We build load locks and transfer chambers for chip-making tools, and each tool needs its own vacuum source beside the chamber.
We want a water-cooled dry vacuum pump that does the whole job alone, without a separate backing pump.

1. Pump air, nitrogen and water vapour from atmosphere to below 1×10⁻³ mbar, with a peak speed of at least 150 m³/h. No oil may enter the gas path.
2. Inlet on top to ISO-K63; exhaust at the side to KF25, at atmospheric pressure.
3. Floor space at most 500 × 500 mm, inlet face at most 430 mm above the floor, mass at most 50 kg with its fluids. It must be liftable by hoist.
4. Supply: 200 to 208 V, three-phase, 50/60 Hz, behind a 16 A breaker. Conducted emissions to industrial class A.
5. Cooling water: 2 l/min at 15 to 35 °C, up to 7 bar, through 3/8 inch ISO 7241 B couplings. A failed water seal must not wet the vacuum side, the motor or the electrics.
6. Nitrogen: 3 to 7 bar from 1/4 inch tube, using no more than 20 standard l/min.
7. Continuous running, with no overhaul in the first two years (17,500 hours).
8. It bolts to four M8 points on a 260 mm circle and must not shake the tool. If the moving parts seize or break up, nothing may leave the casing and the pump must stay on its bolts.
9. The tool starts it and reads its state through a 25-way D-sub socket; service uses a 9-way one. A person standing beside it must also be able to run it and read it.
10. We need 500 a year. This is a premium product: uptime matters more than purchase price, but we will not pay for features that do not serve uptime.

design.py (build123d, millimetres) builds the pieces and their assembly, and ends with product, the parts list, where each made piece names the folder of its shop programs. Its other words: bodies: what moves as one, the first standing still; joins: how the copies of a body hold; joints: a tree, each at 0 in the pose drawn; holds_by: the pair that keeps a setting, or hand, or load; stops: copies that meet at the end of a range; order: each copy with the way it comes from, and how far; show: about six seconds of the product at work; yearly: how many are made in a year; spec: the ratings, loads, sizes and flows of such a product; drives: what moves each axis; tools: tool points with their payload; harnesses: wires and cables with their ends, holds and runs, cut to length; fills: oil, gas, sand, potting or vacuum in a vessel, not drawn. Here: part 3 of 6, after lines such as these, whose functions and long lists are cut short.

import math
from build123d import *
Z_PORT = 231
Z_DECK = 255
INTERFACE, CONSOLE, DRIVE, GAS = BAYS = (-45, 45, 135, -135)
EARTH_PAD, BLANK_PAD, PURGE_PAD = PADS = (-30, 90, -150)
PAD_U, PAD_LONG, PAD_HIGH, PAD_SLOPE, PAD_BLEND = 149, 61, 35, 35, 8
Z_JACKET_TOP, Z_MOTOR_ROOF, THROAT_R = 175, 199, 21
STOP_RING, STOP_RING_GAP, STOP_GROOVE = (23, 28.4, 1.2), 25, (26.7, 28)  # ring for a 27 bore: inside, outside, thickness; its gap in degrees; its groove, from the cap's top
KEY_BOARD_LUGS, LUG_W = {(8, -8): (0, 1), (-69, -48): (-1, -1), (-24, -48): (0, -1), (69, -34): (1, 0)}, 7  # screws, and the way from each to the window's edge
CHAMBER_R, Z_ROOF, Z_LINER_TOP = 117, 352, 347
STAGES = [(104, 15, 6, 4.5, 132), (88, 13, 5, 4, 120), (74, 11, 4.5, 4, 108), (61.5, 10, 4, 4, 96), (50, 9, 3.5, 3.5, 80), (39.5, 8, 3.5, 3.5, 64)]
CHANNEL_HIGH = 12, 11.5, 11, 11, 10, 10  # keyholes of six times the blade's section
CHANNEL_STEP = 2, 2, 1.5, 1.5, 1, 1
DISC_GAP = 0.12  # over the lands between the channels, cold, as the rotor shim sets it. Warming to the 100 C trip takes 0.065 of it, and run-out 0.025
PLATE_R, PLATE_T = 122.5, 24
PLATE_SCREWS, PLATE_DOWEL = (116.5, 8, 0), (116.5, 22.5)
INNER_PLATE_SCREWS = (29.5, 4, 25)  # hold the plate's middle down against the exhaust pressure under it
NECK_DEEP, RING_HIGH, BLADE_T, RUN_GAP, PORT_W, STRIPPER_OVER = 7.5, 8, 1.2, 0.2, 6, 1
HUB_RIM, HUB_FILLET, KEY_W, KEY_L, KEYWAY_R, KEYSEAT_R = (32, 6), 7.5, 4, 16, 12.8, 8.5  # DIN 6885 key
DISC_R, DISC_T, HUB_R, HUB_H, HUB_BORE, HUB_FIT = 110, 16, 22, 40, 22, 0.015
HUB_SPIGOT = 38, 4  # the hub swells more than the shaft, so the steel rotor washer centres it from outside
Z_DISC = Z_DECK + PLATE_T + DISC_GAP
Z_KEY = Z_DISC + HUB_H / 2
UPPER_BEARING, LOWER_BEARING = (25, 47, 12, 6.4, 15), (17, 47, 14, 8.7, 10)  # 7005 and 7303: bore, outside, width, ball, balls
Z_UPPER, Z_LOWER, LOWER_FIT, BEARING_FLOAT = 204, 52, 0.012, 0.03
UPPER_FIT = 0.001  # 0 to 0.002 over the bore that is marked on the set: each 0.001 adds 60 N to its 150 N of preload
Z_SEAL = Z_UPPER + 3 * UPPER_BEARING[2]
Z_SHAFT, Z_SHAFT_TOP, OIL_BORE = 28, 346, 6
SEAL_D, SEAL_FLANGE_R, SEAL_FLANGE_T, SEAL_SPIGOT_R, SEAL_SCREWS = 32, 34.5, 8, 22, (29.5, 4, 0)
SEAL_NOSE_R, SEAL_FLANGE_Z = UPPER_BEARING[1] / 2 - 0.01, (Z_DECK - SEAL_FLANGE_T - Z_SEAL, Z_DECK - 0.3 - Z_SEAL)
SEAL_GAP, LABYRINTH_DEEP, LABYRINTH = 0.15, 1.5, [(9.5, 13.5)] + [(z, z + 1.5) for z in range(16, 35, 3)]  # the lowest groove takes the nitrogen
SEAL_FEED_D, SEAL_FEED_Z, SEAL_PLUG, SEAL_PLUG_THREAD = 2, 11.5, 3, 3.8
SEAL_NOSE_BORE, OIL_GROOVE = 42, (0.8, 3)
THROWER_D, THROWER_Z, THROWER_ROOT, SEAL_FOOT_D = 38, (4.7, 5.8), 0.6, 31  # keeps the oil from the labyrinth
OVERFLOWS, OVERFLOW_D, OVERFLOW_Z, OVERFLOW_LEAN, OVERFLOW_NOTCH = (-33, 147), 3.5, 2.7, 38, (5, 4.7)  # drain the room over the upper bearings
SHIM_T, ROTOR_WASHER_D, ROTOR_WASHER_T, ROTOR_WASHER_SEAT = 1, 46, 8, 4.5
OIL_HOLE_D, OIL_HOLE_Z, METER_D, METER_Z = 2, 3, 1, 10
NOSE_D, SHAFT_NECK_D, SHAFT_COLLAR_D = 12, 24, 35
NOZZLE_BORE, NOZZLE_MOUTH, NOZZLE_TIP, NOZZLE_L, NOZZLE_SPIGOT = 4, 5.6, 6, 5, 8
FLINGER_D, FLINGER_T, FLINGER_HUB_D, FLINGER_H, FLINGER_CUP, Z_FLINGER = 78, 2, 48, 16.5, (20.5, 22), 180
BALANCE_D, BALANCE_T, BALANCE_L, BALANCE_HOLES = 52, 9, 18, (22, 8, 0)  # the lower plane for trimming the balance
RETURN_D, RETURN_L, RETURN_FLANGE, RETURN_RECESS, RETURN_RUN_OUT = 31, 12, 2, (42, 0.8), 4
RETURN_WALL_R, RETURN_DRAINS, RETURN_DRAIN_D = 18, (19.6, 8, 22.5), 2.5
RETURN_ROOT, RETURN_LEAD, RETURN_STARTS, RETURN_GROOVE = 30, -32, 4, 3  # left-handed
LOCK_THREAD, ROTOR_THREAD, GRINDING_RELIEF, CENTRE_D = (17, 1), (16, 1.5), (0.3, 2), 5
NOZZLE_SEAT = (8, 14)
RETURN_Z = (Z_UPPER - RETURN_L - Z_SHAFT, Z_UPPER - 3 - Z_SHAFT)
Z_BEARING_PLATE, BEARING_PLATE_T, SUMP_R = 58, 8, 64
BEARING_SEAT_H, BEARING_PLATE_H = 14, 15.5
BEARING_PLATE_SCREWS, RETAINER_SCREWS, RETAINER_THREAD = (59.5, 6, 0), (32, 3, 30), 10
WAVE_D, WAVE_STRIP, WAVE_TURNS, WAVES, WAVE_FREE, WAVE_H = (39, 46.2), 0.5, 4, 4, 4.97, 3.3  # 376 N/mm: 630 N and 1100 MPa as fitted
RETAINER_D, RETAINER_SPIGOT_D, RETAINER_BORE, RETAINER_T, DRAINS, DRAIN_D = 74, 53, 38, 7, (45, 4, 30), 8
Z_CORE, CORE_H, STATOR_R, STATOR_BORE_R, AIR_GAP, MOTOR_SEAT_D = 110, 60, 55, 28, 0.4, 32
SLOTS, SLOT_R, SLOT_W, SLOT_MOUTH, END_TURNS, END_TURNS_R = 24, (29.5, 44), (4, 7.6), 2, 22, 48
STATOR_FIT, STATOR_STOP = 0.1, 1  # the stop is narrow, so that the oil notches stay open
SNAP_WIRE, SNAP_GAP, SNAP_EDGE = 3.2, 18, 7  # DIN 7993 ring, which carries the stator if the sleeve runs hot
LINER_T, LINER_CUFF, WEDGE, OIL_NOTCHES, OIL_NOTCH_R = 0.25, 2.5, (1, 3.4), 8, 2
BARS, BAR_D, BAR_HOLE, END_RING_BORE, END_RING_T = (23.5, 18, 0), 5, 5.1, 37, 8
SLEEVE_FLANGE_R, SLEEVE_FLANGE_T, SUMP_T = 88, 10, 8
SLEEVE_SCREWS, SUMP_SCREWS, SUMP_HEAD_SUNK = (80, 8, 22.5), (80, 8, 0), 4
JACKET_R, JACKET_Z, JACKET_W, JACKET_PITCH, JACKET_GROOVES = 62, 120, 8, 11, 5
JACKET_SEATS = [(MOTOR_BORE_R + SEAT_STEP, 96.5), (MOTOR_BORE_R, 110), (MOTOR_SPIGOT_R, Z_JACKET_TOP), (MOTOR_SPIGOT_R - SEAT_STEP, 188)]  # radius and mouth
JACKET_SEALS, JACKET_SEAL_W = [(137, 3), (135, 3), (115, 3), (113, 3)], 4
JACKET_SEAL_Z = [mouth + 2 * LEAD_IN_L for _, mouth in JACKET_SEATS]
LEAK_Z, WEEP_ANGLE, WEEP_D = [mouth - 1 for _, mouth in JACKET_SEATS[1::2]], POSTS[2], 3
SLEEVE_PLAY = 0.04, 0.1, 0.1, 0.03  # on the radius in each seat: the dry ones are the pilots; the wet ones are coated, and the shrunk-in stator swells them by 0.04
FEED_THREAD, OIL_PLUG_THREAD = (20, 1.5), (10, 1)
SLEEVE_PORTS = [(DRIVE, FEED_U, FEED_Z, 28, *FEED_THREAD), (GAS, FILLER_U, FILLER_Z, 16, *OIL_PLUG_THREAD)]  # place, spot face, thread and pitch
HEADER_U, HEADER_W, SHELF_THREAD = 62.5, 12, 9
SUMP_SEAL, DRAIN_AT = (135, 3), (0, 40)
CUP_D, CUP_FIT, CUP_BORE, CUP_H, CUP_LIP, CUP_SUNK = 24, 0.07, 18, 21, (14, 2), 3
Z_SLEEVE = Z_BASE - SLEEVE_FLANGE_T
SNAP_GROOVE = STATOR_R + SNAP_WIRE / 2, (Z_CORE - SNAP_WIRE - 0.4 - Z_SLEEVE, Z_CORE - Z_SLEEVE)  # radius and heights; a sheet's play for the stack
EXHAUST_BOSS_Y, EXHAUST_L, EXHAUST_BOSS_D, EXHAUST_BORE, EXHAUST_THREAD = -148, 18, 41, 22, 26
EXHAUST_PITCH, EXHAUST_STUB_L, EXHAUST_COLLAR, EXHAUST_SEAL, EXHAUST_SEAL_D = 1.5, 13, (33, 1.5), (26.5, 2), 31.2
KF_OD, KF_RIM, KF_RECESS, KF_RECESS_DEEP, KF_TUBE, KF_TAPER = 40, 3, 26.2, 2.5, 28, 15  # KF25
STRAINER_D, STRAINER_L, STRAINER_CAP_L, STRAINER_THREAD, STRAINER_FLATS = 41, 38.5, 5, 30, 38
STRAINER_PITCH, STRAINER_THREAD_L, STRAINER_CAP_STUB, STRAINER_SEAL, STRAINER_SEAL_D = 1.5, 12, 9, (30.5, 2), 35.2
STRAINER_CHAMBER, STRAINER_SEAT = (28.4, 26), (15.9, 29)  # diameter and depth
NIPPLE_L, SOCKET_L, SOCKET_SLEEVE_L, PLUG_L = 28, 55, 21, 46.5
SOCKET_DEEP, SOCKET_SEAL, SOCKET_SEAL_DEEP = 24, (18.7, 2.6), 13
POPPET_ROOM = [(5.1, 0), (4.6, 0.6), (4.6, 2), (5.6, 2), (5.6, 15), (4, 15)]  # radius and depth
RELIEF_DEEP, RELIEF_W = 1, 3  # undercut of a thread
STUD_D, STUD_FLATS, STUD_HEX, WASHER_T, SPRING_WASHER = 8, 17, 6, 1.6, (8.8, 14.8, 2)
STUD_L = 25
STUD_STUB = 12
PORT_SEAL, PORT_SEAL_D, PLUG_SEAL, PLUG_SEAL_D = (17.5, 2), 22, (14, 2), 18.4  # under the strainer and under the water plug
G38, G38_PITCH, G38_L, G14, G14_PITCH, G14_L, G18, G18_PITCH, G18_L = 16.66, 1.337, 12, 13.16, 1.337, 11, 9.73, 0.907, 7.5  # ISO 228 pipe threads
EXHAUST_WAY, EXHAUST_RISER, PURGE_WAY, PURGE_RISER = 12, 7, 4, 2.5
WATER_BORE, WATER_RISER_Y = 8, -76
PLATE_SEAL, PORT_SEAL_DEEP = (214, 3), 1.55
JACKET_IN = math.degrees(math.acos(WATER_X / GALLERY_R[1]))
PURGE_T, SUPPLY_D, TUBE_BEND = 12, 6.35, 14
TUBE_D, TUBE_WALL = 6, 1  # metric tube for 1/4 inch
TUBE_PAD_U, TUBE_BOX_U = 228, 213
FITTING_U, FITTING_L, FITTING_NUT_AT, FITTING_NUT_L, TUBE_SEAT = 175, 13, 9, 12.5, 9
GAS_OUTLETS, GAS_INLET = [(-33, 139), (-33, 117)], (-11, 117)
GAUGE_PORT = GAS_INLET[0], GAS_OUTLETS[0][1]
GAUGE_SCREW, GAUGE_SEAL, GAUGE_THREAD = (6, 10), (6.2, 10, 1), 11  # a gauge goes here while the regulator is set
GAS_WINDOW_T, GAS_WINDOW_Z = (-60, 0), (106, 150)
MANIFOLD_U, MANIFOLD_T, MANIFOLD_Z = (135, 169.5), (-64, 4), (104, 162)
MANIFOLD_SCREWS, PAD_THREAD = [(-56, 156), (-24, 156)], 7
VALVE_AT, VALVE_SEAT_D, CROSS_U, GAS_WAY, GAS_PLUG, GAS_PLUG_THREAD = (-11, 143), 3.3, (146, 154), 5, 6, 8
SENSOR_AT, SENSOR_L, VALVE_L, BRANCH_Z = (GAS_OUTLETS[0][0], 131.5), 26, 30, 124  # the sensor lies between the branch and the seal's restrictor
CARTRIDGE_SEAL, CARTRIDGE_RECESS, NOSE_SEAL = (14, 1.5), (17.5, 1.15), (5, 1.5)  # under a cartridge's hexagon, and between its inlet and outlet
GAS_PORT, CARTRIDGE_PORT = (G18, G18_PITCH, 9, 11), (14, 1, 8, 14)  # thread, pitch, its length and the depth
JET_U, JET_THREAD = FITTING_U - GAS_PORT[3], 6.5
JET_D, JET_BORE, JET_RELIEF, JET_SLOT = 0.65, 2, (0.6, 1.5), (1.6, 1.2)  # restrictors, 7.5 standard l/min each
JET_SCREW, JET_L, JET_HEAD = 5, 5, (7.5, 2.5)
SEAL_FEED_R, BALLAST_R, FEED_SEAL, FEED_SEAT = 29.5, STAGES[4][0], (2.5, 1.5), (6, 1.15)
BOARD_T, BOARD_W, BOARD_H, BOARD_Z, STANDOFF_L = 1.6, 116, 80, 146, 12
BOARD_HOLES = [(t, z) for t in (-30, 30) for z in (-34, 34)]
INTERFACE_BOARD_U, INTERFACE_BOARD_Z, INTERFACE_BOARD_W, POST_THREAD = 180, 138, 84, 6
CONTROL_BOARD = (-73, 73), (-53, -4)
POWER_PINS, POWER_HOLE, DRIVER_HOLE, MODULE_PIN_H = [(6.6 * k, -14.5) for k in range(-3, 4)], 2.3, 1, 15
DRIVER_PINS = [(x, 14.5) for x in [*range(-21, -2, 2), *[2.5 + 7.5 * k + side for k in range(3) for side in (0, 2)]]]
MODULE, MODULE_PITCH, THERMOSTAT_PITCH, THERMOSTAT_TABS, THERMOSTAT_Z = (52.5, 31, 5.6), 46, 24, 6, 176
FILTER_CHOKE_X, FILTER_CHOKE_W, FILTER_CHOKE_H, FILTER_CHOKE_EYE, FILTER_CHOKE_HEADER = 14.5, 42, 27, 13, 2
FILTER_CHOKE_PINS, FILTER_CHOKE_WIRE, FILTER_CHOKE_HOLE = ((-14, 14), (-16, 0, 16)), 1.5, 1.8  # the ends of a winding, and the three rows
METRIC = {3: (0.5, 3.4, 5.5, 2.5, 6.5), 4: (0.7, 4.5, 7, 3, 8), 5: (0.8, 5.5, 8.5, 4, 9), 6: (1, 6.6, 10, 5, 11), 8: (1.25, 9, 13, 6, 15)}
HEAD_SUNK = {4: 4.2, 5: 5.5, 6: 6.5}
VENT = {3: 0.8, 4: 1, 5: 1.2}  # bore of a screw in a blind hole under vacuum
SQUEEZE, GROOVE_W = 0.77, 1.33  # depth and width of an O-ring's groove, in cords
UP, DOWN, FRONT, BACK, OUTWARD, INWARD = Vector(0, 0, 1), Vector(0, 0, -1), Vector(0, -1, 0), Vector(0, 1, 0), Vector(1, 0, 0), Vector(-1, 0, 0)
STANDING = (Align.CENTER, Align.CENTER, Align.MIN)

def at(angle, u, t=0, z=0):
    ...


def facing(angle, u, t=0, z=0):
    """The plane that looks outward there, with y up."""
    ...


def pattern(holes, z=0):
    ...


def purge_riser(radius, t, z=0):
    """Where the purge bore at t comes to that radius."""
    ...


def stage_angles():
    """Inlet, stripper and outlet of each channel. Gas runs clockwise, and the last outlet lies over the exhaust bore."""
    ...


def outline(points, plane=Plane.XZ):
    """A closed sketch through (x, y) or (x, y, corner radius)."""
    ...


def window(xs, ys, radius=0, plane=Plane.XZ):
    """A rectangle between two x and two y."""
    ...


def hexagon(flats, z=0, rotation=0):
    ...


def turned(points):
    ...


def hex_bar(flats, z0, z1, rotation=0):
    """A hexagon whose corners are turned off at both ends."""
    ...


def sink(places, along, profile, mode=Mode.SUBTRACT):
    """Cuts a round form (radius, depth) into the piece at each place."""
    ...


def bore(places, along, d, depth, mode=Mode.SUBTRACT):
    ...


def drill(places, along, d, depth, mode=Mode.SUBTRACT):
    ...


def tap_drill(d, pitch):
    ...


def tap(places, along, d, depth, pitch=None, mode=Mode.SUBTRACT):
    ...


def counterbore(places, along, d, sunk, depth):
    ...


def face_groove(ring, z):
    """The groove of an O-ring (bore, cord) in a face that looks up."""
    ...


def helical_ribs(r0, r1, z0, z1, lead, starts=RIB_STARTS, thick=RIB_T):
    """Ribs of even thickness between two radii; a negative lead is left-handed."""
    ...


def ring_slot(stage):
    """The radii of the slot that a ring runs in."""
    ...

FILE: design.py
def channel_levels(stage):
    """The heights of a channel's floor, of the step beside it, and of the eaves of its 45 degree roof."""
    _, wide, ring, *_ = STAGES[stage]
    floor = PLATE_T - NECK_DEEP - CHANNEL_HIGH[stage]
    return floor, floor + CHANNEL_STEP[stage], PLATE_T - NECK_DEEP - (wide - ring) / 2


def keyhole(stage):
    """The section of a channel with its neck."""
    (radius, wide, ring, *_), (floor, step, eaves) = STAGES[stage], channel_levels(stage)
    foot = wide / 2 - CHANNEL_STEP[stage]
    flank = [(foot, floor), (foot, step), (wide / 2, step), (wide / 2, eaves), (ring / 2, PLATE_T - NECK_DEEP)]
    with BuildSketch(Plane.XZ) as section:
        Polygon(*[(radius + side * x, z) for side in (1, -1) for x, z in flank[::side]], align=None)
        add(window(ring_slot(stage), (floor, PLATE_T), 0, Plane.XY))
    return section.sketch


def stripper_seat(stage):
    """Diameter and depth of the pocket that a stripper is pressed into."""
    return STAGES[stage][1] + STRIPPER_OVER, NECK_DEEP + CHANNEL_HIGH[stage] + 2


def stripper_slot(stage):
    """The depth of the slot that ring and blades pass through."""
    return RING_HIGH + STAGES[stage][3] + RUN_GAP - DISC_GAP


def transfer_port(stage):
    """The two ends and the depth of the slot that leads the gas into a channel."""
    inlet, outside = stage_angles()[stage][0], STAGES[stage - 1][0] - 2 if stage else CHAMBER_R - PORT_W / 2
    return at(inlet, outside), at(inlet, STAGES[stage][0] + 2), NECK_DEEP + CHANNEL_HIGH[stage] - 1


def plate_underside():
    """Exhaust, ballast gas with its seal's recess, and dowel: feature, place, diameter and depth."""
    fifth, sixth = (PLATE_T - NECK_DEEP - high for high in CHANNEL_HIGH[4:])
    ballast = purge_riser(BALLAST_R, -PURGE_T)
    return [(bore, at(-90, STAGES[-1][0]), EXHAUST_RISER + 0.5, sixth + 2), (bore, ballast, *FEED_SEAT), (drill, ballast, PURGE_RISER, fifth + 0.5), (drill, at(PLATE_DOWEL[1], PLATE_DOWEL[0]), 5.2, 7)]


def plate_blank():
    rim = PLATE_R - 0.03
    return turned([(SEAL_SPIGOT_R, 0.8), (SEAL_SPIGOT_R + 0.8, 0), (rim - 0.5, 0), (rim, 0.5), (rim, PLATE_T - 1.5), (rim - 0.6, PLATE_T), (SEAL_SPIGOT_R, PLATE_T)])


def make_channel_plate():
    with BuildPart() as plate:
        add(plate_blank())
        counterbore(pattern(PLATE_SCREWS, PLATE_T) + pattern(INNER_PLATE_SCREWS, PLATE_T), DOWN, 5, HEAD_SUNK[5], PLATE_T)
        for feature, place, d, deep in plate_underside():
            feature([place], UP, d, deep)
        for stage, (inlet, stripper, _) in enumerate(stage_angles()):
            revolve(keyhole(stage), Axis.Z, mode=Mode.SUBTRACT)
            bore([at(stripper, STAGES[stage][0], 0, PLATE_T)], DOWN, *stripper_seat(stage))
            start, end, deep = transfer_port(stage)
            with BuildSketch(Plane.XY.offset(PLATE_T)):
                with Locations((start + end) / 2):
                    SlotCenterToCenter((end - start).length, PORT_W, rotation=inlet)
            extrude(amount=-deep, mode=Mode.SUBTRACT)
    return plate.part

def make_stripper(stage):
    """A plug that shuts its channel and lets only ring and blades pass; x points outward."""
    radius, (seat, long), (inner, outer) = STAGES[stage][0], stripper_seat(stage), ring_slot(stage)
    r = (seat + 0.04) / 2
    with BuildPart() as stripper:
        revolve(outline([(0, -long), (r - 0.3, -long), (r, 0.6 - long), (r, 0), (0, 0)]), Axis.Z)
        with BuildSketch():
            with Locations((-radius, 0)):
                Circle(outer)
                Circle(inner, mode=Mode.SUBTRACT)
        extrude(amount=-stripper_slot(stage), mode=Mode.SUBTRACT)
    return stripper.part


# Shaft, seal and oil circuit


def shaft_steps():
    """Diameter, start and end of each step, from the shaft's foot."""
    ends = {
        "nose": (NOSE_D, Z_LOWER - 12), "lock thread": (LOCK_THREAD[0], Z_LOWER - 1), "lock relief": (15.4, Z_LOWER + 1),
        "lower seat": (LOWER_BEARING[0] + LOWER_FIT, Z_LOWER + LOWER_BEARING[2]), "neck": (SHAFT_NECK_D, Z_CORE - BALANCE_L - 2), "motor seat": (MOTOR_SEAT_D + 0.04, Z_CORE + CORE_H),
        "collar": (SHAFT_COLLAR_D, Z_FLINGER), "flinger seat": (MOTOR_SEAT_D + 0.04, Z_UPPER - RETURN_L - RETURN_RUN_OUT),
        "return root": (RETURN_ROOT, Z_UPPER), "upper seat": (UPPER_BEARING[0] + UPPER_FIT, Z_DISC - 3),
        "hub seat": (HUB_BORE + HUB_FIT, Z_DISC + HUB_H + ROTOR_WASHER_SEAT - 0.5), "rotor relief": (13.6, Z_DISC + HUB_H + ROTOR_WASHER_T - 1), "rotor thread": (ROTOR_THREAD[0], Z_SHAFT_TOP)}
    starts = [Z_SHAFT] + [end for _, end in ends.values()]
    return {name: (d, start - Z_SHAFT, end - Z_SHAFT) for (name, (d, end)), start in zip(ends.items(), starts)}


def shaft_reliefs():
    """Where the wheel runs out at the shoulder of each ground seat: radius and heights."""
    steps, (deep, wide) = shaft_steps(), GRINDING_RELIEF
    return [(d / 2 - deep, (end - wide, end) if start < steps["collar"][1] else (start, start + wide)) for name, (d, start, end) in steps.items() if "seat" in name]


def shaft_blank():
    """The steps, with chamfers on the ends, threads and seats."""
    steps, profile = shaft_steps(), [(0, 0)]
    for name, (d, start, end) in steps.items():
        r, lead = d / 2, 1 if "thread" in name else 0.5
        if name in ("nose", "lock thread", "motor seat"):
            profile += [(r - lead, start), (r, start + lead), (r, end)]
        elif name in ("upper seat", "hub seat", "rotor thread"):
            profile += [(r, start), (r, end - lead), (r - lead, end)]
        else:
            profile += [(r, start), (r, end)]
    return turned(profile + [(0, Z_SHAFT_TOP - Z_SHAFT)])


def make_shaft():
    feed, land = Z_SEAL + OIL_HOLE_Z - Z_SHAFT, -RETURN_LEAD / RETURN_STARTS - RETURN_GROOVE
    with BuildPart() as shaft:
        add(shaft_blank())
        for radius, heights in shaft_reliefs():
            revolve(window((radius, radius + 1), heights), Axis.Z, mode=Mode.SUBTRACT)
        sink([(0, 0, Z_SHAFT_TOP - Z_SHAFT)], DOWN, [(CENTRE_D / 2, 0), (0, CENTRE_D / 2)])  # centre hole
        # a four-start thread screws oil down, away from the seal
        add(helical_ribs(RETURN_ROOT / 2 - 0.5, RETURN_D / 2 + 0.5, *RETURN_Z, RETURN_LEAD, RETURN_STARTS, land))
        revolve(window((RETURN_D / 2, RETURN_D), (RETURN_Z[0] - 1, RETURN_Z[1] + 1)), Axis.Z, mode=Mode.SUBTRACT)
        # oil rises in the bore, and leaves above the upper bearings
        bore([(0, 0, 0)], UP, *NOZZLE_SEAT)
        drill([(0, 0, 0)], UP, OIL_BORE, feed + 2)
        bore([(0, -RETURN_D, feed)], BACK, OIL_HOLE_D, 2 * RETURN_D)
        with BuildSketch(Plane((0, KEYSEAT_R, Z_KEY - Z_SHAFT), x_dir=UP, z_dir=BACK)):
            SlotOverall(KEY_L, KEY_W)
        extrude(amount=KEY_W, mode=Mode.SUBTRACT)
    return shaft.part


def make_ring(inside, outside, thick):
    with BuildPart() as ring:
        revolve(window((inside / 2, outside / 2), (0, thick)), Axis.Z)
    return ring.part


def make_seal_sleeve():
    long, r, (deep, wide) = Z_DISC - SHIM_T - Z_SEAL, UPPER_BEARING[0] / 2 + 0.01, OIL_GROOVE
    with BuildPart() as sleeve:
        revolve(outline([
            (r, 0), (SEAL_FOOT_D / 2, 0), (SEAL_FOOT_D / 2, THROWER_Z[0], THROWER_ROOT), *[(THROWER_D / 2, z) for z in THROWER_Z], (SEAL_D / 2, THROWER_Z[1], THROWER_ROOT),
            (SEAL_D / 2, long - 1), (SEAL_D / 2 - 0.4, long), (r, long)]), Axis.Z)
        revolve(window((0, r + deep), (OIL_HOLE_Z - wide / 2, OIL_HOLE_Z + wide / 2)), Axis.Z, mode=Mode.SUBTRACT)
        bore([(0, -SEAL_D, OIL_HOLE_Z)], BACK, OIL_HOLE_D, 2 * SEAL_D)  # oil holes
    return sleeve.part


def make_bearing_shim():
    """Ground to suit the set of bearings, so that the seal housing nips them as its flange seats."""
    return make_ring(SEAL_NOSE_BORE, UPPER_BEARING[1] - 0.25, SHIM_T)


def make_rotor_shim():
    """Ground to set the gap under the disc, which seats on its whole face."""
    return make_ring(HUB_BORE + 0.2, SEAL_D, SHIM_T)


def make_rotor_washer():
    """It sits on the shaft's ground seat, and its skirt on the hub's spigot: speed and heat tighten that fit."""
    eye, seat, skirt, r, under = (ROTOR_THREAD[0] + 0.25) / 2, HUB_BORE / 2, HUB_SPIGOT[0] / 2, ROTOR_WASHER_D / 2, 0.5 - HUB_SPIGOT[1]
    with BuildPart() as washer:
        revolve(outline([(eye, ROTOR_WASHER_SEAT), (seat, ROTOR_WASHER_SEAT), (seat, 0), (skirt, 0), (skirt, under), (r, under), (r, ROTOR_WASHER_T), (eye, ROTOR_WASHER_T)]), Axis.Z)
    return washer.part


def seal_feed():
    """Mouth and way of the plugged cross hole that takes nitrogen to the labyrinth."""
    outward = purge_riser(SEAL_FEED_R, PURGE_T).normalized()
    return outward * SEAL_FLANGE_R + UP * SEAL_FEED_Z, -outward


def make_seal_housing():
    """Clamps the upper bearings, centres the channel plate, and is the purged labyrinth."""
    (flange, deck), top = SEAL_FLANGE_Z, Z_DECK + PLATE_T - 1 - Z_SEAL
    gap, spigot = SEAL_D / 2 + SEAL_GAP, SEAL_SPIGOT_R - 0.015  # H7/g6
    foot, (mouth, inward) = purge_riser(SEAL_FEED_R, PURGE_T, flange), seal_feed()
    with BuildPart() as housing:
        revolve(outline([
            (SEAL_NOSE_BORE / 2, SHIM_T), (SEAL_NOSE_R - 0.4, SHIM_T), (SEAL_NOSE_R, SHIM_T + 1), (SEAL_NOSE_R, flange), (SEAL_FLANGE_R, flange), (SEAL_FLANGE_R, deck), (spigot, deck),
            (spigot, top - 1.5), (spigot - 0.6, top), (gap, top), (gap, flange - 0.5), (SEAL_NOSE_BORE / 2, flange - 0.5)]), Axis.Z)
        wide, high = OVERFLOW_NOTCH  # the oil that the bearings don't take leaves through the nose
        extrude(window((-wide / 2, wide / 2), (0, high), 0, facing(OVERFLOWS[0], 0)), SEAL_FLANGE_R, both=True, mode=Mode.SUBTRACT)
        for heights in LABYRINTH:
            revolve(window((0, gap + LABYRINTH_DEEP), heights), Axis.Z, mode=Mode.SUBTRACT)
        counterbore(pattern(SEAL_SCREWS, deck), DOWN, 4, HEAD_SUNK[4], SEAL_FLANGE_T)
        bore(pattern(INNER_PLATE_SCREWS, deck), DOWN, METRIC[5][1], SEAL_FLANGE_T)
        bore([foot], UP, *FEED_SEAT)
        drill([foot], UP, PURGE_RISER, SEAL_FEED_Z - flange + 0.5)
        tap([mouth], inward, SEAL_PLUG, SEAL_PLUG_THREAD)
        bore([mouth], inward, SEAL_FEED_D, SEAL_FLANGE_R - gap)
    return housing.part


def make_oil_return_sleeve():
    """Its flange is clamped under the outer ring of the upper bearings, and drained just inside it."""
    r, wall, seat = RETURN_D / 2 + RUN_GAP, RETURN_WALL_R, UPPER_BEARING[1] / 2 - 0.03
    with BuildPart() as sleeve:
        revolve(outline([(r + 0.5, -RETURN_L), (wall, -RETURN_L), (wall, -RETURN_FLANGE), (seat, -RETURN_FLANGE), (seat, 0), (r, 0), (r, 1 - RETURN_L)]), Axis.Z)
        bore([(0, 0, 0)], DOWN, *RETURN_RECESS)
        bore(pattern(RETURN_DRAINS), DOWN, RETURN_DRAIN_D, RETURN_FLANGE)
    return sleeve.part


def make_oil_flinger():
    """Throws the returning oil over the winding to the cooled wall, and keeps it out of the motor's air gap."""
    r, hub, rim, under = MOTOR_SEAT_D / 2, FLINGER_HUB_D / 2, FLINGER_D / 2, FLINGER_H - FLINGER_T
    _, start, end = shaft_steps()["flinger seat"]
    floor, (foot, mouth) = end - start, FLINGER_CUP
    with BuildPart() as flinger:
        revolve(outline([(r, 0.5), (r + 0.5, 0), (hub, 0, 0.5), (hub, under, 2), (rim, under), (rim, FLINGER_H), (mouth, FLINGER_H), (foot, floor, 0.5), (r, floor)]), Axis.Z)
    return flinger.part


def make_balance_ring():
    """Pressed up against the motor's core. Screws in it and in the disc trim the whole rotor in two planes."""
    r, rim, spigot = MOTOR_SEAT_D / 2, BALANCE_D / 2, END_RING_BORE / 2 - 0.5
    with BuildPart() as ring:
        revolve(outline([(r, 0), (rim, 0), (rim, BALANCE_T), (spigot, BALANCE_T, 0.5), (spigot, BALANCE_L), (r + 0.5, BALANCE_L), (r, BALANCE_L - 0.5)]), Axis.Z)
        bore(pattern(BALANCE_HOLES), UP, 4, BALANCE_T)
    return ring.part


def make_bearing_plate():
    """Its dish leads the returning oil through the lower bearing; the holes let the sump breathe."""
    seat, spigot, rim, t, top = RETAINER_SPIGOT_D / 2, STATOR_R + 0.98, SUMP_R - 0.25, BEARING_PLATE_T, BEARING_PLATE_H  # H7/g6 in the sleeve
    with BuildPart() as plate:
        revolve(outline([(seat + 0.5, 0), (rim, 0), (rim, t), (spigot, t), (spigot, top - 0.5), (spigot - 0.5, top), (spigot - 1.5, top), (seat, BEARING_SEAT_H), (seat, 0.5)]), Axis.Z)
        bore(pattern(DRAINS), UP, DRAIN_D, top)
        bore(pattern(BEARING_PLATE_SCREWS), UP, METRIC[4][1], t)
        tap(pattern(RETAINER_SCREWS), UP, 4, RETAINER_THREAD)
    return plate.part


def make_spring_retainer():
    """A steel cup that the lower bearing slides in. The wave spring under its lip pulls the shaft down, against the gas."""
    lip, seat = Z_LOWER + LOWER_BEARING[2] + WAVE_H - Z_BEARING_PLATE, (LOWER_BEARING[1] + BEARING_FLOAT) / 2
    eye, spigot, rim, top = RETAINER_BORE / 2, RETAINER_SPIGOT_D / 2 - 0.01, RETAINER_D / 2, BEARING_SEAT_H
    with BuildPart() as retainer:
        revolve(outline([
            (seat + 0.5, -RETAINER_T), (rim, -RETAINER_T), (rim, 0), (spigot, 0), (spigot, top - 0.5), (spigot - 0.5, top), (eye, top), (eye, lip), (seat, lip), (seat, 0.5 - RETAINER_T)]), Axis.Z)
        bore(pattern(RETAINER_SCREWS), DOWN, METRIC[4][1], RETAINER_T)
    return retainer.part


def make_oil_nozzle():
    """Its bore widens upward, so that spinning lifts the oil."""
    eye, nose, spigot = NOZZLE_BORE / 2, NOSE_D / 2, (NOZZLE_SEAT[0] + 0.03) / 2
    with BuildPart() as nozzle:
        revolve(outline([
            (eye, 2 - NOZZLE_L), (eye, -NOZZLE_L), (NOZZLE_TIP / 2, -NOZZLE_L), (nose, -1), (nose, 0), (spigot, 0), (spigot, NOZZLE_SPIGOT - 0.7), (spigot - 0.3, NOZZLE_SPIGOT),
            (NOZZLE_MOUTH / 2, NOZZLE_SPIGOT)]), Axis.Z)
    return nozzle.part


def make_oil_cup():
    r, lip, under = (CUP_D + CUP_FIT) / 2, CUP_LIP[0] / 2, CUP_H - CUP_LIP[1]
    with BuildPart() as cup:
        revolve(outline([(CUP_BORE / 2, 0), (r - 0.3, 0), (r, 0.8), (r, CUP_H), (lip, CUP_H), (lip, under), (CUP_BORE / 2, under)]), Axis.Z)
        bore([(0, -CUP_D, METER_Z)], BACK, METER_D, 2 * CUP_D)  # metering ports
    return cup.part


def make_sump_plate():
    with BuildPart() as plate:
        revolve(outline([(0, -SUMP_T), (SLEEVE_FLANGE_R - 1, -SUMP_T), (SLEEVE_FLANGE_R, 1 - SUMP_T), (SLEEVE_FLANGE_R, 0), (CUP_D / 2, 0), (CUP_D / 2, -CUP_SUNK), (0, -CUP_SUNK)]), Axis.Z)
        revolve(face_groove(SUMP_SEAL, 0), Axis.Z, mode=Mode.SUBTRACT)
        counterbore(pattern(SUMP_SCREWS, -SUMP_T), UP, 5, SUMP_HEAD_SUNK, SUMP_T)
        bore([DRAIN_AT], DOWN, OIL_PLUG_THREAD[0], SUMP_T)  # drain
    return plate.part


# Motor


def sleeve_grooves():
    """Radius and heights of the five grooves for water, the four for O-rings and the two for leaks."""
    water = [(JACKET_R, (z, z + JACKET_W)) for k in range(JACKET_GROOVES) for z in [JACKET_Z + k * JACKET_PITCH - Z_SLEEVE]]
    floors = [radius - SQUEEZE * cord for (radius, _), (_, cord) in zip(JACKET_SEATS, JACKET_SEALS)]
    narrow = [*zip(floors, JACKET_SEAL_Z), *zip(floors[::2], LEAK_Z)]
    return water + [(floor, (z - Z_SLEEVE - JACKET_SEAL_W / 2, z - Z_SLEEVE + JACKET_SEAL_W / 2)) for floor, z in narrow]


def make_motor_sleeve():
    """Holds the stator, carries the water jacket's grooves, and is the wall of the sump."""
    r, land, neck, spigot = (radius - play for (radius, _), play in zip(JACKET_SEATS, SLEEVE_PLAY))
    low, high = (z - Z_SLEEVE for z in LEAK_Z)
    shelf, seat, stop, jacket, top = (z - Z_SLEEVE for z in (Z_BEARING_PLATE + BEARING_PLATE_T, Z_CORE - SNAP_EDGE, Z_CORE + CORE_H, Z_JACKET_TOP - 0.3, Z_MOTOR_ROOF - 0.5))
    with BuildPart() as sleeve:
        revolve(outline([
            (SUMP_R, 0), (SLEEVE_FLANGE_R, 0), (SLEEVE_FLANGE_R, SLEEVE_FLANGE_T), (r, SLEEVE_FLANGE_T), (r, low), (land, low), (land, jacket - 1.5), (land - 0.6, jacket),
            (neck, jacket), (neck, high), (spigot, high), (spigot, top - 1.5), (spigot - 0.6, top),
            (STATOR_R - STATOR_STOP, top), (STATOR_R - STATOR_STOP, stop), (STATOR_R, stop), (STATOR_R, seat), (STATOR_R + 1, seat - 3), (STATOR_R + 1, shelf), (SUMP_R, shelf)]), Axis.Z)
        for radius, heights in sleeve_grooves():
            revolve(window((radius, r + 1), heights), Axis.Z, mode=Mode.SUBTRACT)
        revolve(window((0, SNAP_GROOVE[0]), SNAP_GROOVE[1]), Axis.Z, mode=Mode.SUBTRACT)
        for angle in (JACKET_IN, JACKET_IN + 180):  # headers: water in, water out
            extrude(window((-HEADER_W / 2, HEADER_W / 2), (JACKET_Z - Z_SLEEVE, top), HEADER_W / 2 - 0.5, facing(angle, HEADER_U)), 10, mode=Mode.SUBTRACT)
        for angle, u, z, face, thread, _ in SLEEVE_PORTS:
            sink([at(angle, u, 0, z - Z_SLEEVE)], at(angle, -1), [(face / 2, -3), (face / 2, 0), (thread / 2, 0), (thread / 2, 14)])
        counterbore(pattern(SLEEVE_SCREWS), UP, 6, HEAD_SUNK[6], SLEEVE_FLANGE_T)
        bore(pattern(SUMP_SCREWS), UP, 5, SLEEVE_FLANGE_T)
        tap(pattern(BEARING_PLATE_SCREWS, shelf), UP, 4, SHELF_THREAD)
    return sleeve.part


def slot_corners(inset=0, front=0, radius=0):
    """A stator slot about the middle of its narrow end: its walls moved in by inset, that end by front, and the far corners rounded."""
    deep, (narrow, wide) = SLOT_R[1] - SLOT_R[0], SLOT_W
    flare = (wide - narrow) / 2 / deep
    near, far = ((x, narrow / 2 + x * flare - inset * math.hypot(1, flare)) for x in (front, deep - inset))
    rounded = (radius,) * bool(radius)
    return [(near[0], -near[1]), (far[0], -far[1], *rounded), (*far, *rounded), near]


def slot_shapes(*sizes):
    slot = outline(slot_corners(*sizes), Plane.XY)
    with BuildSketch() as slots:
        with PolarLocations(SLOT_R[0], SLOTS):
            add(slot)
    return slots.sketch


def make_motor_stator_core(stock=0):
    with BuildPart() as core:
        with BuildSketch():
            Circle(STATOR_R + STATOR_FIT / 2 + stock)
            Circle(STATOR_BORE_R, mode=Mode.SUBTRACT)
            add(slot_shapes(), mode=Mode.SUBTRACT)
            with PolarLocations(STATOR_BORE_R + 0.5, SLOTS):
                Rectangle(3, SLOT_MOUTH, mode=Mode.SUBTRACT)
            with PolarLocations(STATOR_R, OIL_NOTCHES, 180 / SLOTS):  # oil drains behind the teeth
                Circle(OIL_NOTCH_R, mode=Mode.SUBTRACT)
        extrude(amount=CORE_H)
    return core.part


def make_slot_liner():
    with BuildPart() as liner:
        extrude(outline(slot_corners(0, 0, 2 * LINER_T) + slot_corners(LINER_T, 0, LINER_T)[::-1], Plane.XY), CORE_H + 2 * LINER_CUFF)
    return liner.part


def make_slot_wedge():
    thick, wide = WEDGE
    with BuildPart() as wedge:
        extrude(window((0, thick), (-wide / 2, wide / 2), 0, Plane.XY), CORE_H + 2 * LINER_CUFF)
    return wedge.part


def make_motor_winding():
    """The end turns leave the wedges' way free."""
    straight, eye = LINER_CUFF + 0.5, SLOT_R[0] + WEDGE[0] + 0.3
    with BuildPart() as winding:
        extrude(Pos(0, 0, CORE_H / 2) * slot_shapes(LINER_T + 0.02, WEDGE[0] + 0.02, 2 * LINER_T), CORE_H / 2 + straight, both=True)
        for near, far in ((-straight, -END_TURNS), (CORE_H + straight, CORE_H + END_TURNS)):
            revolve(outline([(eye, near), (END_TURNS_R, near, 3), (END_TURNS_R, far, 7), (eye, far, 7)]), Axis.Z)
    return winding.part


def make_motor_rotor_core(stock=0):
    with BuildPart() as core:
        revolve(window((MOTOR_SEAT_D / 2 - stock, STATOR_BORE_R - AIR_GAP + stock), (0, CORE_H)), Axis.Z)
        bore(pattern(BARS), UP, BAR_HOLE, CORE_H)
    return core.part


def make_cage_bar():
    with BuildPart() as bar:
        Cylinder(BAR_D / 2, CORE_H + 2 * END_RING_T, align=STANDING)
    return bar.part


def make_cage_ring():
    with BuildPart() as ring:
        revolve(window((END_RING_BORE / 2, STATOR_BORE_R - 0.6), (0, END_RING_T)), Axis.Z)
        bore(pattern(BARS), UP, BAR_HOLE, END_RING_T)
    return ring.part


# Ports and purge: z points outward from the seat


def threaded_stub(d, long, lead=1, undercut=(RELIEF_DEEP, RELIEF_W)):
    """The outline of a male thread, from its chamfer to the undercut under the shoulder at z = 0."""
    r, (deep, wide) = d / 2, undercut
    return [(r - lead, -long), (r, lead - long), (r, -wide), (r - deep, -wide), (r - deep, 0)]


def make_exhaust_stub():
    """KF25 flange on an M26 x 1.5 stub."""
    back = EXHAUST_L - KF_RIM - (KF_OD - KF_TUBE) / 2 * math.tan(math.radians(KF_TAPER))
    r, (collar_d, collar_t) = EXHAUST_BORE / 2, EXHAUST_COLLAR
    with BuildPart() as stub:
        revolve(outline([
            (r - 1, -EXHAUST_STUB_L), *threaded_stub(EXHAUST_THREAD, EXHAUST_STUB_L), (collar_d / 2, 0), (collar_d / 2, collar_t), (KF_TUBE / 2, collar_t + 1), (KF_TUBE / 2, back, 1),
            (KF_OD / 2, EXHAUST_L - KF_RIM), (KF_OD / 2, EXHAUST_L, 0.4), (r, EXHAUST_L), (r, 3), (r - 1, 0)]), Axis.Z)
        bore([(0, 0, EXHAUST_L)], DOWN, KF_RECESS, KF_RECESS_DEEP)  # for the centring ring
    return stub.part


def make_strainer_body():
    r = STRAINER_D / 2
    with BuildPart() as body:
        revolve(outline([(0, -G38_L), *threaded_stub(G38, G38_L), (r - 1, 0), (r, 1), (r, STRAINER_L), (0, STRAINER_L)]), Axis.Z)
        for step in ((STRAINER_SEAL_D, PORT_SEAL_DEEP), (STRAINER_THREAD, STRAINER_THREAD_L), STRAINER_CHAMBER, STRAINER_SEAT, (WATER_BORE, STRAINER_L + G38_L)):
            bore([(0, 0, STRAINER_L)], DOWN, *step)
    return body.part


def make_strainer_cap():
    r = STRAINER_D / 2
    with BuildPart() as cap:
        revolve(outline([(G14 / 2, -STRAINER_CAP_STUB), *threaded_stub(STRAINER_THREAD, STRAINER_CAP_STUB), (r, 0), (r, STRAINER_CAP_L - 0.8), (r - 0.8, STRAINER_CAP_L), (G14 / 2, STRAINER_CAP_L)]), Axis.Z)
        extrude(window((-STRAINER_FLATS / 2, STRAINER_FLATS / 2), (-r - 1, r + 1), 0, Plane.XY), r, both=True, mode=Mode.INTERSECT)  # spanner flats
        bore([(0, 0, STRAINER_CAP_L)], DOWN, PLUG_SEAL_D, PORT_SEAL_DEEP)
    return cap.part


def make_earth_stud():
    r, lead = STUD_D / 2, 0.1 * STUD_D
    with BuildPart() as stud:
        revolve(outline([(0, -STUD_STUB), *threaded_stub(STUD_D, STUD_STUB, lead), (r, 0), (r, STUD_L - lead), (r - lead, STUD_L), (0, STUD_L)]), Axis.Z)
        add(hex_bar(STUD_FLATS, 0, STUD_HEX, 30))
    return stud.part


def manifold_outlines():
    """The block, and the boss that stands in the cover's window."""
    (left, right), (low, high) = GAS_WINDOW_T, GAS_WINDOW_Z
    return window(MANIFOLD_T, MANIFOLD_Z, 2, facing(0, MANIFOLD_U[1])), window((left + 0.4, right - 0.4), (low + 0.4, high - 0.4), 3, facing(0, FITTING_U))

def make_gas_manifold():
    """Inlet, regulator, valve, flow switch, and two outlets with restrictors; x, y and z as in the gas cover."""
    back, front = MANIFOLD_U
    ports = (FITTING_U, INWARD, [GAS_INLET, *GAS_OUTLETS], GAS_PORT), (back, OUTWARD, [GAS_INLET, VALVE_AT], CARTRIDGE_PORT), (back, OUTWARD, [SENSOR_AT], GAS_PORT)
    with BuildPart() as manifold:
        for rim, u in zip(manifold_outlines(), (front, FITTING_U)):
            extrude(rim, back - u)
        for u, along, places, (d, pitch, threaded, deep) in ports:
            core = tap_drill(d, pitch)
            sink([(u, *place) for place in places], along, [(d / 2, 0), (d / 2, threaded), (core / 2, threaded), (core / 2, deep)])
        bore([(back, *GAS_INLET), (back, *VALVE_AT)], OUTWARD, *CARTRIDGE_RECESS)
        bore([(back, *GAS_INLET)], OUTWARD, VALVE_SEAT_D, FITTING_U - back)
        drill([(back, *VALVE_AT), (back, *SENSOR_AT)], OUTWARD, VALVE_SEAT_D, CROSS_U[1] - back)
        jets = [(JET_U, *place) for place in GAS_OUTLETS]
        tap(jets, INWARD, JET_SCREW, JET_THREAD)
        drill(jets, INWARD, tap_drill(JET_SCREW, METRIC[JET_SCREW][0]), JET_U - CROSS_U[1])
        tap([(FITTING_U, *GAUGE_PORT)], INWARD, GAUGE_SCREW[0], GAUGE_THREAD)
        drill([(FITTING_U, *GAUGE_PORT)], INWARD, VALVE_SEAT_D, FITTING_U - CROSS_U[1])
        for place, along, deep in manifold_drillings():
            bore([place], along, GAS_PLUG, GAS_PLUG_THREAD)
            drill([place], along, GAS_WAY, deep)
        bore([(back, *place) for place in MANIFOLD_SCREWS], OUTWARD, METRIC[4][1], front - back)
    return manifold.part


def manifold_drillings():
    """Mouth, way and depth of the four plugged cross holes: regulator to valve, valve down to the branch, the two restrictors, the branch."""
    top, (t, z) = MANIFOLD_Z[1], GAS_OUTLETS[1]
    return [
        (Vector(CROSS_U[0], GAS_INLET[0], top), DOWN, top - GAS_INLET[1]),
        (Vector(CROSS_U[1], VALVE_AT[0], top), DOWN, top - BRANCH_Z),
        (Vector(CROSS_U[1] - 0.5, t, top), DOWN, top - z),
        (Vector(CROSS_U[1] + 0.5, MANIFOLD_T[1], BRANCH_Z), FRONT, MANIFOLD_T[1] - t),
    ]


def make_restrictor():
    (head, top), (wide, deep) = JET_HEAD, JET_SLOT
    with BuildPart() as restrictor:
        revolve(outline([(JET_D / 2, -JET_L), *threaded_stub(JET_SCREW, JET_L, 0.5, JET_RELIEF), (head / 2, 0), (head / 2, top), (JET_BORE / 2, top), (JET_BORE / 2, 2 - JET_L), (JET_D / 2, 1.5 - JET_L)]), Axis.Z)
        extrude(window((-head, head), (-wide / 2, wide / 2), 0, Plane.XY.offset(top)), -deep, mode=Mode.SUBTRACT)
    return restrictor.part


def tube_corners(line):
    """From the collar to the gas module: 0 feeds the shaft seal, 1 the fifth channel."""
    t, outlet = (PURGE_T, -PURGE_T)[line], GAS_OUTLETS[line]
    return [at(PURGE_PAD, PAD_U + TUBE_SEAT, t, Z_PORT), at(PURGE_PAD, TUBE_PAD_U, t, Z_PORT), at(GAS, TUBE_BOX_U, *outlet), at(GAS, FITTING_U + TUBE_SEAT, *outlet)]


def make_purge_tube(line):
    corners = [p - tube_corners(line)[0] for p in tube_corners(line)]
    with BuildPart() as tube:
        with BuildLine() as path:
            start = corners[0]
            for a, corner, b in zip(corners, corners[1:], corners[2:]):
                come, go = (corner - a).normalized(), (b - corner).normalized()
                setback = TUBE_BEND * math.tan(math.radians(come.get_angle(go) / 2))
                Line(start, corner - come * setback)
                start = corner + go * setback
                TangentArc(corner - come * setback, start, tangent=come)
            Line(start, corners[-1])
        with BuildSketch(Plane(corners[0], z_dir=corners[1])):
            Circle(TUBE_D / 2)
            Circle(TUBE_D / 2 - TUBE_WALL, mode=Mode.SUBTRACT)
        sweep(path=path.wire())
    return tube.part


def make_seal_purge_tube():
    return make_purge_tube(0)


def make_ballast_tube():
    return make_purge_tube(1)


# Boards


def make_board(wide=BOARD_W):
    with BuildPart() as board:
        with BuildSketch():
            RectangleRounded(wide, BOARD_H, 3)
        extrude(amount=BOARD_T)
        bore(BOARD_HOLES, UP, 3.2, BOARD_T)
    return board.part


def filter_choke_pins(middle=0):
    return [(middle + x, y) for x in FILTER_CHOKE_PINS[0] for y in FILTER_CHOKE_PINS[1]]


def make_filter_board():
    with BuildPart() as board:
        add(make_board())
        bore(filter_choke_pins(FILTER_CHOKE_X), UP, FILTER_CHOKE_HOLE, BOARD_T)
    return board.part


def make_supply_board():
    return make_board()


def make_interface_board():
    return make_board(INTERFACE_BOARD_W)


def make_inverter_board():
    """Two holes let a key reach the power module's screws."""
    with BuildPart() as board:
        add(make_board())
        bore([(s * MODULE_PITCH / 2, 0) for s in (-1, 1)], UP, 7, BOARD_T)
        bore(POWER_PINS, UP, POWER_HOLE, BOARD_T)
        bore(DRIVER_PINS, UP, DRIVER_HOLE, BOARD_T)
    return board.part


def make_control_board():
    with BuildPart() as board:
        extrude(window(*CONTROL_BOARD, 3, Plane.XY), BOARD_T)
        bore(KEY_BOARD_LUGS, UP, 3.2, BOARD_T)
    return board.part


# Bought parts


def make_cap_screw(d, long):
    _, _, head, key, _ = METRIC[d]
    with BuildPart() as screw:
        revolve(outline([(0, -long), (0.4 * d, -long), (d / 2, 0.1 * d - long), (d / 2, 0), (head / 2, 0), (head / 2, 0.9 * d), (0.45 * head, d), (0, d)]), Axis.Z)
        extrude(hexagon(key, d), -0.55 * d, mode=Mode.SUBTRACT)
    return screw.part


def make_flat_screw(d, long):
    with BuildPart() as screw:
        revolve(outline([(0, -long), (0.4 * d, -long), (d / 2, 0.1 * d - long), (d / 2, -0.62 * d), (1.12 * d, 0), (0, 0)]), Axis.Z)
        extrude(hexagon({3: 2, 4: 2.5, 8: 5}[d]), -0.44 * d, mode=Mode.SUBTRACT)
    return screw.part


def make_button_screw():
    with BuildPart() as screw:
        with BuildSketch(Plane.XZ):
            with BuildLine():
                Polyline((1.55, 2.2), (0, 2.2), (0, -8), (1.55, -8), (2, -7.5), (2, 0), (3.8, 0), (3.8, 0.35))
                ThreePointArc((3.8, 0.35), (2.8, 1.4), (1.55, 2.2))
            make_face()
        revolve(axis=Axis.Z)
        extrude(hexagon(2.5, 2.2), -1.6, mode=Mode.SUBTRACT)
    return screw.part


def make_set_screw(d, long):
    with BuildPart() as screw:
        revolve(outline([(0, -long), (0.4 * d, -long), (d / 2, 0.1 * d - long), (d / 2, 0), (0, 0)]), Axis.Z)
        extrude(hexagon(d / 2), -0.4 * d, mode=Mode.SUBTRACT)
    return screw.part


def vented(make_screw, d, long):
    with BuildPart() as screw:
        add(make_screw(d, long))
        Hole(VENT[d] / 2)
    return screw.part


def make_nut(d, flats, high):
    with BuildPart() as nut:
        add(hex_bar(flats, 0, high))
        bore([(0, 0, 0)], UP, d, high)
    return nut.part


def make_spring_washer():
    _, outside, thick = SPRING_WASHER
    with BuildPart() as washer:
        add(make_ring(*SPRING_WASHER))
        with Locations(Location((outside / 2, 0, thick / 2), (30, 0, 0))):
            Box(outside / 2, 0.5, 4 * thick, mode=Mode.SUBTRACT)
    return washer.part


def make_plate_dowel():
    return turned([(0, 0), (2, 0), (2.5, 0.5), (2.5, 15.5), (2, 16), (0, 16)])


def make_oil_filter():
    return turned([(2.8, 0), (3.95, 0), (3.95, 6), (0, 6), (0, 5), (2.8, 5)])


def make_water_strainer():
    return turned([(5, 0), (8, 0), (8, 4), (7, 4), (7, 17), (0, 17), (0, 16.6), (6.6, 16.6), (6.6, 1), (5, 1)])


def make_light_pipe():
    return turned([(0, -5), (1.5, -5), (1.5, 0.4, 0.4), (0, 0.4)])


def make_dust_plug():
    return turned([(0, -6), (3.2, -6), (3.2, 0), (4.8, 0), (4.8, 3.5, 0.8), (2.4, 3.5), (2.4, -5), (0, -5)])


def make_lock_nut():
    with BuildPart() as nut:
        revolve(outline([(8.5, 0), (11.5, 0), (11.5, 0.5), (14, 1.5), (14, 10), (8.5, 10)]), Axis.Z)
        with PolarLocations(14, 4):
            Box(4, 4, 10, align=STANDING, mode=Mode.SUBTRACT)
    return nut.part


def make_o_ring(ring):
    inside, cord = ring
    with BuildPart() as seal:
        Torus((inside + cord) / 2, cord / 2)
    return seal.part


def make_outer_ring(bearing):
    inside, outside, wide, ball, _ = bearing
    mean, r = (inside + outside) / 4, outside / 2
    with BuildPart() as ring:
        with BuildSketch(Plane.XZ):  # a high shoulder at the back, relieved at the front
            Polygon((mean + 0.2 * ball, 0), (r - 0.4, 0), (r, 0.4), (r, wide - 0.4), (r - 0.4, wide), (mean + 0.47 * ball, wide), (mean + 0.47 * ball, wide / 2), (mean + 0.2 * ball, wide / 2), align=None)
            with Locations((mean, wide / 2)):
                Circle(0.52 * ball, mode=Mode.SUBTRACT)
        revolve(axis=Axis.Z)
    return ring.part


def make_inner_ring(bearing):
    inside, outside, wide, ball, balls = bearing
    mean = (inside + outside) / 4
    with BuildPart() as ring:
        revolve(window((inside / 2, mean - 0.3 * ball), (0, wide)), Axis.Z)
        revolve(window((mean - 0.12 * ball, mean + 0.12 * ball), (0.07 * wide, 0.93 * wide)), Axis.Z)  # cage
        with Locations((0, 0, wide / 2)):
            with PolarLocations(mean, balls):
                Sphere(ball / 2)
    return ring.part


def make_wave_washer():
    """At its working height."""
    sheet, (inside, outside), bite, facets = WAVE_TURNS * WAVE_STRIP, (d / 2 for d in WAVE_D), 0.1, 8 * WAVES
    lift, corners = WAVE_H + 2 * bite - sheet, ((inside, 0), (outside, 0), (outside, sheet), (inside, sheet))
    angles = [360 * k / facets for k in range(facets + 1)]
    sections = [Wire.make_polygon([at(angle, r, 0, lift * (1 + math.cos(math.radians(WAVES * angle))) / 2 + z - bite) for r, z in corners]) for angle in angles]
    with BuildPart() as washer:
        add([Solid.make_loft(half, ruled=True) for half in (sections[:facets // 2 + 1], sections[facets // 2:])])
    return washer.part


def make_retaining_ring():
    inside, outside, thick = STOP_RING
    with BuildPart() as ring:
        revolve(window((inside / 2, outside / 2), (0, thick)), Axis.Z, 360 - STOP_RING_GAP)
    return ring.part


def make_snap_ring():
    gap = math.degrees(2 * math.asin(SNAP_GAP / (2 * STATOR_R)))
    with BuildPart() as ring:
        Torus(STATOR_R, SNAP_WIRE / 2, major_angle=360 - gap, rotation=(0, 0, gap / 2))
    return ring.part


def make_key():
    with BuildPart() as key:
        with BuildSketch():
            SlotOverall(KEY_L - 0.1, KEY_W - 0.02)  # h9
        extrude(amount=KEY_W)
    return key.part


def make_eye_bolt():
    with BuildPart() as bolt:
        revolve(outline([(0, -13), (3.2, -13), (4, -12.2), (4, 0), (10, 0), (10, 3), (6, 6.5), (0, 7)]), Axis.Z)
        with Locations(Location((0, 0, 18.2), (90, 0, 0))):
            Torus(14, 4)
    return bolt.part


def make_screw_plug():
    with BuildPart() as plug:
        revolve(outline([(0, -8), (4.4, -8), (5, -7.4), (5, 0), (7, 0), (7, 3), (0, 3)]), Axis.Z)
        extrude(hexagon(5, 3), -5, mode=Mode.SUBTRACT)
    return plug.part


def make_nipple():
    with BuildPart() as nipple:
        revolve(outline([(0, -G38_L), (G38 / 2, -G38_L), (G38 / 2, NIPPLE_L), (G14 / 2, NIPPLE_L), (G14 / 2, NIPPLE_L + G14_L), (0, NIPPLE_L + G14_L)]), Axis.Z)
        add(hex_bar(22, 12, NIPPLE_L, 25))
        Hole(WATER_BORE / 2)
    return nipple.part


def make_socket():
    """ISO 7241 B 3/8 socket."""
    back, port, (seal_bore, cord) = SOCKET_L - SOCKET_SLEEVE_L - 5, SOCKET_L - G14_L - 2, SOCKET_SEAL
    with BuildPart() as socket:
        revolve(outline([(0, 0), (11, 0), (12, 1), (12, back - 3), (13.8, back - 1.2), (13.8, back), (13, back), (13, SOCKET_L - 2), (14, SOCKET_L - 2), (14, SOCKET_L, 0.8), (0, SOCKET_L)]), Axis.Z)
        with Locations((0, 0, back / 2)):
            with PolarLocations(12.1, 2, 55):
                Box(2, 12, back - 8, mode=Mode.SUBTRACT)  # spanner flats
        sink([(0, 0, SOCKET_L)], DOWN, [(10.2, 0), (9.6, 0.8), (9.6, SOCKET_DEEP), *[(r, SOCKET_DEEP + deep) for r, deep in POPPET_ROOM], (WATER_BORE / 2, port), (G14 / 2, port), (G14 / 2, SOCKET_L)])
        with Locations((0, 0, SOCKET_L - SOCKET_SEAL_DEEP)):
            Cylinder(seal_bore / 2 + 0.9 * cord, GROOVE_W * cord, mode=Mode.SUBTRACT)
        with Locations((0, 0, SOCKET_L - 5)):
            with PolarLocations(10.7, 8, 15):
                Sphere(2)  # locking balls
    return socket.part


def make_socket_sleeve():
    """With two bands of diamond knurl."""
    long, radius, around, row = SOCKET_SLEEVE_L, 17, 60, 1.2
    with BuildPart() as diamond:
        loft([outline([(-0.85, 0), (0, -1.15), (0.85, 0), (0, 1.15)], facing(0, radius - 0.05)), Vertex(radius + 0.5, 0, 0)])
    with BuildPart() as sleeve:
        revolve(outline([(13.1, 0), (radius - 1, 0), (radius, 1), (radius, long - 1), (radius - 1, long), (14.7, long), (14.7, long - 2), (13.1, long - 2)]), Axis.Z)
        revolve(window((radius - 0.6, radius), (7.5, long - 7.5)), Axis.Z, mode=Mode.SUBTRACT)  # waist
        with Locations([Location((0, 0, band + row * j), (0, 0, 360 * (k + j / 2 + 0.25) / around)) for band in (2.5, long - 2.5 - 3 * row) for j in range(4) for k in range(around)]):
            add(diamond)
    return sleeve.part


def make_plug():
    """ISO 7241 B 3/8 plug."""
    with BuildPart() as plug:
        revolve(outline([
            (0, -G14_L), (G14 / 2, -G14_L), (G14 / 2, 0), (10.8, 0), (10.8, 15), (10, 16), (10.8, 17), (10.8, 20), (9.5, 22), (9.5, 24), (8.3, 25.5), (8.3, 28.5), (9.5, 30), (9.5, PLUG_L, 0.6), (0, PLUG_L)]), Axis.Z)
        add(hex_bar(22.2, 1, 9, 10))
        sink([(0, 0, PLUG_L)], DOWN, [*POPPET_ROOM, (WATER_BORE / 2, PLUG_L + G14_L)])
    return plug.part


def make_poppet():
    with BuildPart() as poppet:
        revolve(outline([(0, -12), (5.5, -12), (5.5, -2), (4.4, -2), (4.4, -0.5), (1.8, 1.5), (1.8, 3, 0.4), (0, 3)]), Axis.Z)
    return poppet.part


def make_tube_fitting(d):
    with BuildPart() as fitting:
        revolve(outline([(0, -G18_L), (G18 / 2, -G18_L), (G18 / 2, 0), (6.5, 0), (6.5, 1.5), (5.55, 1.5), (5.55, FITTING_L), (0, FITTING_L)]), Axis.Z)
        add(hex_bar(14, 1.2, 6.5, 30))
        sink([(0, 0, FITTING_L)], DOWN, [(4.4, 0), (d / 2 + 0.075, FITTING_L - TUBE_SEAT), (2.3, FITTING_L - TUBE_SEAT), (2.3, FITTING_L + G18_L)])
    return fitting.part
